We build hand- and motor-driven screw jacks. The screw pushes along its axis against a fixed housing, and we need a single-direction thrust ball bearing between them. It carries thrust one way only. The screw's own guides take the side load.

The bearing must replace any other of the same ISO 104 size, so its bore, outside diameter and height are fixed. The 25 mm j6 shaft runs right through it. The shaft's shoulder is at least 41 mm across, and the opening in the housing seat is at most 36 mm. The housing recess is bored 52.5 mm, and its centre may lie 0.2 mm off the shaft's. Both seats have corner fillets of up to 1 mm. The jack body holds the grease and keeps dirt out.

Fitters mount the bearing on the bench and in the field. No small piece may drop out when they lift any unit, whichever way up.

We need 200,000 a year. The maker is a turning and press shop. It can grind only flat faces and plain round surfaces; any other ground shape must be sent out.

| Need | Target or limit |
|---|---|
| Bore | 25 mm, 0/-0.010 |
| Outside diameter | 52 mm, 0/-0.019 |
| Height under light load | 18 mm, 0/-0.25 |
| Standing thrust, rated by ISO 76 | 55 kN |
| Working thrust and speed | 15 kN at 60 rpm |
| Life at that duty, 90% survival, ISO 281 | 3,000 h |
| Raceway to back, variation round a washer | 0.010 mm at most (ISO 199) |
| Temperature | -20 to 120 °C |
| Factory cost | €2.80 at most |

## Design

**What the thrust asks of an 18 mm stack**

Two loads matter. The jack may stand under 55 kN, which must not dent the tracks, and it turns under 15 kN at 60 rpm for 3,000 hours. That is 60 x 60 x 3,000, or 10.8 million turns. The envelope is fixed, so I can only choose how to divide 18 mm of height and 13.5 mm of radial width between balls and washers.

I put the ball circle midway between bore and rim, at 38.5 mm. The seats support it only just: the shaft shoulder ends at a radius of 20.5 mm and the housing seat begins at 18 mm, while the balls press at 19.25 mm. Each washer therefore has a seat edge 1.25 mm from its load line, and it needs thickness under the track.

I compare three stock balls:

- 5/16 inch (7.938 mm): thirteen fit with about the same gaps as the set I choose. The static rating is 61.6 x 13 x 7.938², or 50.5 kN, which is too little.
- 7/16 inch (11.113 mm): nine give 68.5 kN, but only (18 - 11.113)/2 = 3.44 mm of steel is left under each track.
- 3/8 inch (9.525 mm): eleven give 61.6 x 11 x 9.525² = 61.5 kN, with 4.24 mm under the track.

Bending stiffness goes with the cube of thickness, so the largest ball would leave the washers about half as stiff, for a rating that nobody asked for. I take 3/8 inch. Ten balls would give 55.9 kN, hardly any margin. Twelve would leave only 0.26 mm of flat metal between the raised pocket rims of the cage I describe below; eleven leave 1.14 mm.

The dynamic rating is 1.3 x 96 x 11^(2/3) x 9.525^1.8 = 35.7 kN. At 15 kN the life is (35.7/15)³ = 13.5 million turns, or about 3,700 hours.

**A track that carries and centres**

Flat washers would be the cheapest, and this shop could grind them itself. But each ball carries 55,000/11 = 5,000 N. On a flat, the peak pressure is (6FE²/π³R²)^(1/3), with E = 115 GPa as the contact modulus and R = 4.76 mm, or about 8,300 MPa. The static rating rests on about 4,200 MPa. A flat track would dent, and nothing would keep the balls on their circle.

So each washer gets a groove of 5.1 mm radius, 0.535 of the ball's diameter. It wraps the ball closely and still leaves it free to roll. The depth is 0.9 mm, as much as the neck of the round-nosed turning tool allows. The washers come out 5.14 mm thick, with 7.73 mm between their flat lands for the cage.

The grooves also deal with the off-centre recess. The shaft washer sits tightly on the shaft. The housing washer lies loose in the 52.5 mm recess, and its groove centres it on the balls. The recess gives it 0.25 mm of play a side, enough to take up the 0.2 mm offset. Its bore is 27 mm, the ISO 104 size, which clears the shaft by 1 mm a side once the washer is centred.

Apart from the bore, the two washers have the same section. The back corners have 1.2 mm chamfers to clear the 1 mm seat fillets, and the groove side has 0.7 mm chamfers.

**Steel for the washers, and the cut we can't make**

The tracks need to be hard well below the surface, so I choose 100Cr6, hardened right through to 58-64 HRC. Both washers come from one 54 x 23 mm tube. A ring uses about 8 mm of its length, or 117 g; solid bar would take 143 g and a drilling cut as well. With 400,000 rings a year, the cost aim settles it.

The rim, bore, faces and groove are turned, with grinding stock left where needed. After the quench and a temper at 180 °C, the shop grinds both faces, the rim and the shaft washer's bore. The housing washer's bore only clears the shaft, so it stays as turned.

The groove must be ground and honed after hardening, and that work goes outside. I leave 0.09 mm for it. My estimate is that turning and quench errors can reach 0.07 mm at the groove's lips, and the wheel should still remove 0.02 mm. The grinder must confirm this on the first lot.

**Keeping eleven balls apart, and in hand**

Without a cage, neighbouring balls rub with their surfaces moving in opposite directions, and they fall out when the bearing is opened. A moulded nylon cage would snap over the balls, but 120 °C is about its limit. A turned brass ring of the cage's envelope starts at about 70 g and needs every pocket drilled and closed. A 64 mm disc of 0.5 mm strip weighs 12.6 g. At this volume the dies pay, so I choose a pressed cage in DC01, a soft drawing steel.

The cage is a channel ring, open downward, 50 mm outside and 27 mm inside. Each pocket has a raised conical rim that leans in 26° and narrows to 7.9 mm, so the ball can't pass upward. Below, the skirts reach 2.8 mm past the ball centres and are tucked in by 1.5 mm between the balls. That leaves an opening of about 8.2 mm. A lobe stays out at each ball to give it room. The pocket stands 0.15 mm off the ball's surface.

The cage rides on the balls alone. It stands 5.9 mm high and clears the housing washer by 1.06 mm and the shaft washer by 0.76 mm when centred. It goes round at half the shaft's speed, 30 rpm, and carries none of the thrust.

The inner skirt is the hard part to press. Its finished edge, with tucks and lobes, is about 102 mm long. I draw a centre cup first and pierce it at 23 mm, so the edge grows from 72.3 mm, a stretch of 41%. That is a lot for a punched edge, and the die try-out must show that it doesn't split.

**Putting it together**

The balls are bought, all from one diameter lot in each bearing so that they share the load. The cage lies open side up, takes one ball in each pocket, and has its skirts closed in a press. Each ball is checked for free turning. The ball set is then turned over onto the housing washer, and the shaft washer goes on groove down. Height and running are checked before oiling. In the jack, the three units are mounted one at a time. Only thrust or weight holds them together, so a reversed load opens the stack.

**Check against the brief**

- Bore and outside diameter: met, ground to 24.995 and 51.99 mm.
- Height: to be tested once the tracks are ground, with an aim of 17.96 mm. Before that cut the stack is 17.96 + 2 x 0.09 = 18.14 mm high, which is too much.
- Standing thrust: 61.5 kN calculated against 55 kN. To be tested; it can't be claimed until the tracks are ground and honed.
- Life at 15 kN and 60 rpm: about 3,700 h calculated against 3,000 h. To be tested, on the same condition.
- Raceway variation of 0.010 mm: to be tested on the outside grinder's first lot.
- Seats: met. The ball circle stays 1 mm or more inside the edge of both, even with the recess 0.2 mm off centre, and the 1.2 mm chamfers clear the fillets.
- Recess offset: to be tested. It leaves only about 0.05 mm between the washers' rims and the recess on the tight side, and the shaft washer's rim must run true within that as it turns.
- No loose pieces: met by the sizes, with openings of 7.9 and about 8.2 mm against a 9.525 mm ball. The closing die must hold them.
- Temperature: to be tested. The washers are tempered 60 °C above the limit, and the cage is steel.
- Cost: not costed, so the €2.80 limit stays open until the steel, balls, all the shop's own work and the outside grinding are priced. The tube stock, the shared washer section, the pressed cage and the stock balls serve it; the outside grinding works against it.

The cage's running room is a trade-off. With the bearing upside down, the cage drops towards the shaft washer and leaves about 0.45 mm. The right way up, it drops towards the housing washer and leaves about 0.7 mm, or less if a skirt comes out long. Neither touches, but skirt length needs watching at the try-out.

design.py (build123d, millimetres) builds the pieces and their assembly, and ends with product, the parts list, where each made piece names the folder of its shop programs. Its other words: bodies: what moves as one, the first standing still; joints: a tree, each at 0 in the pose drawn; after: joints that move first; lifts_off: kept on by its weight, or free to be pulled out; loose: taken away before the rest moves; couples: gears, screws, belts and cables; order: each copy with the way it comes from, and how far; show: about six seconds of the product at work; set: formed after fitting; planet: wheels on a carrier; part_of: the larger machine; carries: the load of its use; yearly: how many are made in a year; spec: the ratings, loads, sizes and flows of such a product; turn: leaves its place by turning.

FILE: design.py
from math import cos, radians, sin, tan

from build123d import *


STEEL, STRIP = "bearing steel 100Cr6", "steel DC01"
RATING = 35700  # N, dynamic, by ISO 281

# Washers
OUTSIDE_D = 52  # ISO 104
SHAFT_BORE = 25  # ISO 104, for a 25 j6 shaft, whose shoulder takes the thrust
HOUSING_BORE = 27  # ISO 104, clears the shaft
HEIGHT = 18  # ISO 104, closed
UNDER_RIM, UNDER_BORE, UNDER_HEIGHT = 0.01, 0.005, 0.04  # ISO 199 allows no oversize: they are ground so much under
FACE_CHAMFER = 0.7
BACK_CHAMFER = 1.2  # ISO 104 asks 1 at least, to clear the fillet of the seat
GROOVE_R = 5.1  # 0.535 of the ball's diameter, alike in both washers
GROOVE_DEPTH = 0.9  # the most that the button tool's neck allows

# Balls
BALL_D = 9.525  # 3/8 inch, hardened bearing steel, grade 16, all from one lot
BALLS = 11
PITCH_R = (OUTSIDE_D + SHAFT_BORE) / 4
BALL_Z = HEIGHT / 2
WASHER_T = BALL_Z - BALL_D / 2 + GROOVE_DEPTH
GROOVE_Z = WASHER_T - GROOVE_DEPTH + GROOVE_R  # centre of the groove's arc, from the washer's back

# Cage: heights are from the plane of the ball centres
SHEET = 0.5
CAGE_W = 11.5
CAGE_TOP = 2.4
RIM_TOP = 3.1
BEND_R = 0.5  # inside
SKIRT = 2.8
TUCK, TUCK_Z = 1.5, 0.3  # how far the skirts lean in between the balls, and from where
POCKET_R = BALL_D / 2 + 0.15  # the play of the ball
SEAT_ANGLE = 26  # the rim leans in so far; it stops the ball upward on its coined face, well below the mouth
LOBE_W, LOBE_SPAN = 4, 9.5  # inside; the skirts' edges beside the lobes stop the ball downward

LEAN, LEAN_Y = 21, -4
LIFT = 30


def washer(bore):
    """A ring on its back, with the raceway on top."""
    with BuildPart() as ring:
        with BuildSketch(Plane.XZ) as section:
            with Locations((bore / 2, 0)):
                Rectangle((OUTSIDE_D - bore) / 2, WASHER_T, align=Align.MIN)
            chamfer(section.vertices().group_by(Axis.Y)[0], BACK_CHAMFER)
            chamfer(section.vertices().group_by(Axis.Y)[-1], FACE_CHAMFER)
            with Locations((PITCH_R, GROOVE_Z)):
                Circle(GROOVE_R, mode=Mode.SUBTRACT)
        revolve()
    return ring.part


def make_shaft_washer():
    return washer(SHAFT_BORE)


def make_housing_washer():
    return washer(HOUSING_BORE)


def make_ball():
    with BuildPart() as ball:
        Sphere(BALL_D / 2)
    return ball.part


def channel(wall, tuck, depth):
    """All that lies within the channel's inner face (wall = 0) or its outer face (wall = SHEET)."""
    half, top = (size - SHEET + wall for size in (CAGE_W / 2, CAGE_TOP))
    with BuildPart() as ring:
        with BuildSketch(Plane.XZ) as section:
            skirt = [(half - tuck, -depth), (half, TUCK_Z), (half, top)]
            with Locations((PITCH_R, 0)):
                Polygon(*skirt, *[(-x, z) for x, z in reversed(skirt)], align=None)
            fillet(section.vertices().group_by(Axis.Y)[-1], BEND_R + wall)
        revolve()
    return ring.part


def cage_form(wall, tuck, depth):
    """The channel with its pockets. Each wraps a ball: a conical rim above, two lobes below."""
    seat, foot = radians(SEAT_ANGLE), CAGE_TOP - 2 * SHEET + wall
    with BuildPart() as pocket:
        Sphere(POCKET_R + wall, rotation=(0, 0, 90))
        split(bisect_by=Plane.XY.offset(foot), keep=Keep.BOTTOM)
        with Locations((0, 0, (foot + RIM_TOP) / 2)):
            Cone(*[(POCKET_R + wall - z * sin(seat)) / cos(seat) for z in (foot, RIM_TOP)], RIM_TOP - foot)
        with BuildSketch():
            SlotOverall(LOBE_SPAN + 2 * wall, LOBE_W + 2 * wall)
        extrude(amount=-BALL_D)
        split(bisect_by=Plane.XY.offset(-depth))
    ring = channel(wall, tuck, depth)
    with BuildPart() as form:
        add(ring)
        with PolarLocations(PITCH_R, BALLS):
            add(pocket.part)
    return form.part


def make_cage(tuck=TUCK, depth=SKIRT):
    """A channel, open downward, whose skirts are closed between the balls once these are in."""
    outer, inner = cage_form(SHEET, tuck, depth), cage_form(0, tuck, depth)
    with BuildPart() as cage:
        add(outer)
        add(inner, mode=Mode.SUBTRACT)
    return cage.part


ROW = Location((0, 0, BALL_Z), (0, 0, 90))
POCKETS = [ROW * place for place in PolarLocations(PITCH_R, BALLS)]

lean = radians(LEAN)
lean_z = (OUTSIDE_D / 2 - BACK_CHAMFER) * sin(lean)
lean_x = POCKETS[2].position.X - (BALL_D / 2 + (BALL_Z - lean_z) * cos(lean)) / sin(lean)
OPENED = Location((lean_x, LEAN_Y, lean_z), (0, -LEAN, 0))
CLOSED = Location((0, 0, HEIGHT), (180, 0, 0))

chord = CLOSED.position - OPENED.position
start, end = OPENED.z_axis.direction, CLOSED.z_axis.direction
swing_axis = chord.cross(end - start).normalized()
swing = start.cross(swing_axis).get_signed_angle(end.cross(swing_axis), swing_axis) % 360
swing_at = OPENED.position + (chord + swing_axis.cross(chord) / tan(radians(swing / 2))) / 2

if __name__ == "__main__":
    ball = make_ball()
    assembly = Compound(children=[
        Location((0, 0, 0)) * make_housing_washer(),  # Housing washer-1
        ROW * make_cage(),  # Cage-1
        *[pocket * ball for pocket in POCKETS],  # Ball
        OPENED * make_shaft_washer(),  # Shaft washer-1
    ])

UP, DOWN = [0, 0, 1], [0, 0, -1]
ROLL = -2 * PITCH_R / BALL_D  # turns of a ball for one of the cage
balls = [f"Ball-{i + 1}" for i in range(BALLS)]
product = {
    "name": "Thrust ball bearing 51305",
    "yearly": 200000,
    "part_of": "screw jack",  # or any machine whose shaft pushes along its axis
    "pieces": {
        # The raceways are ground and honed; faces, rims and the shaft's bore are only ground, and the chamfers stay dark
        "Housing washer": {"folder": "housing_washer", "material": STEEL, "finish": "polished steel"},
        "Shaft washer": {"folder": "shaft_washer", "material": STEEL, "finish": "polished steel"},
        "Cage": {"folder": "cage", "material": STRIP, "finish": "steel", "set": True},
        "Ball": {"bought": f"BALL {BALL_D}"},
    },
    "bodies": {"housing": ["Housing washer-1"], "cage": ["Cage-1"], "shaft": ["Shaft washer-1"], **{b: [b] for b in balls}},
    "joints": [
        {"name": "cage", "type": "hinge", "on": "housing", "moves": "cage", "at": [0, 0, BALL_Z], "axis": UP, "lifts_off": True},
        # A ball is free to turn any way in its pocket; this is the axis that it rolls about
        *[{"name": b, "type": "hinge", "on": "cage", "moves": b, "at": list(p.position), "axis": list(p.x_axis.direction)}
          for b, p in zip(balls, POCKETS)],
        # Nothing joins the shaft washer to the cage: a hand lifts it, turns it over and lays it on the balls.
        # There it turns without end, either way, twice for each turn of the cage.
        {"name": "close", "type": "turn-slide", "on": "cage", "moves": "shaft", "at": list(swing_at), "axis": UP,
         "about": list(swing_axis), "range": {"slide": [0, LIFT], "turn": [0, swing]}, "after": {"close.slide": LIFT}, "loose": True},
    ],
    # The shaft washer rolls all the balls along the still groove, and they push the cage round at half its speed.
    "couples": [{"follows": follows, "drive": balls[0], "ratio": ratio, "between": [b, "Housing washer-1"], "friction": True, "planet": True}
                for follows, ratio, b in [("cage", 1 / ROLL, balls[0]), *[(b, 1, b) for b in balls[1:]]]],
    "order": [
        {"put": ["Housing washer-1"]},
        # The cage lies open side up while it is filled and closed, and is then turned over
        {"group": "ball set", "steps": [{"put": ["Cage-1"]}, {"put": balls, "from": DOWN, "travel": 15}]},
        {"put": ["@ball set"], "from": UP, "travel": 20},
        {"put": ["Shaft washer-1"], "from": UP, "travel": LIFT},
    ],
    "show": [
        {"move": {"close.slide": LIFT}, "seconds": 0.7},
        {"move": {"close.turn": swing}, "seconds": 1.2},
        {"move": {"close.slide": 0}, "seconds": 0.8},
        {"move": {balls[0]: 360 * ROLL}, "seconds": 3.3, "steady": True},
    ],
    # The shaft washer's groove puts the thrust on the crowns of the balls, which pass it to the housing washer
    "carries": [{"on": balls, "newtons": RATING}],
    "spec": {"grams": 170},
}
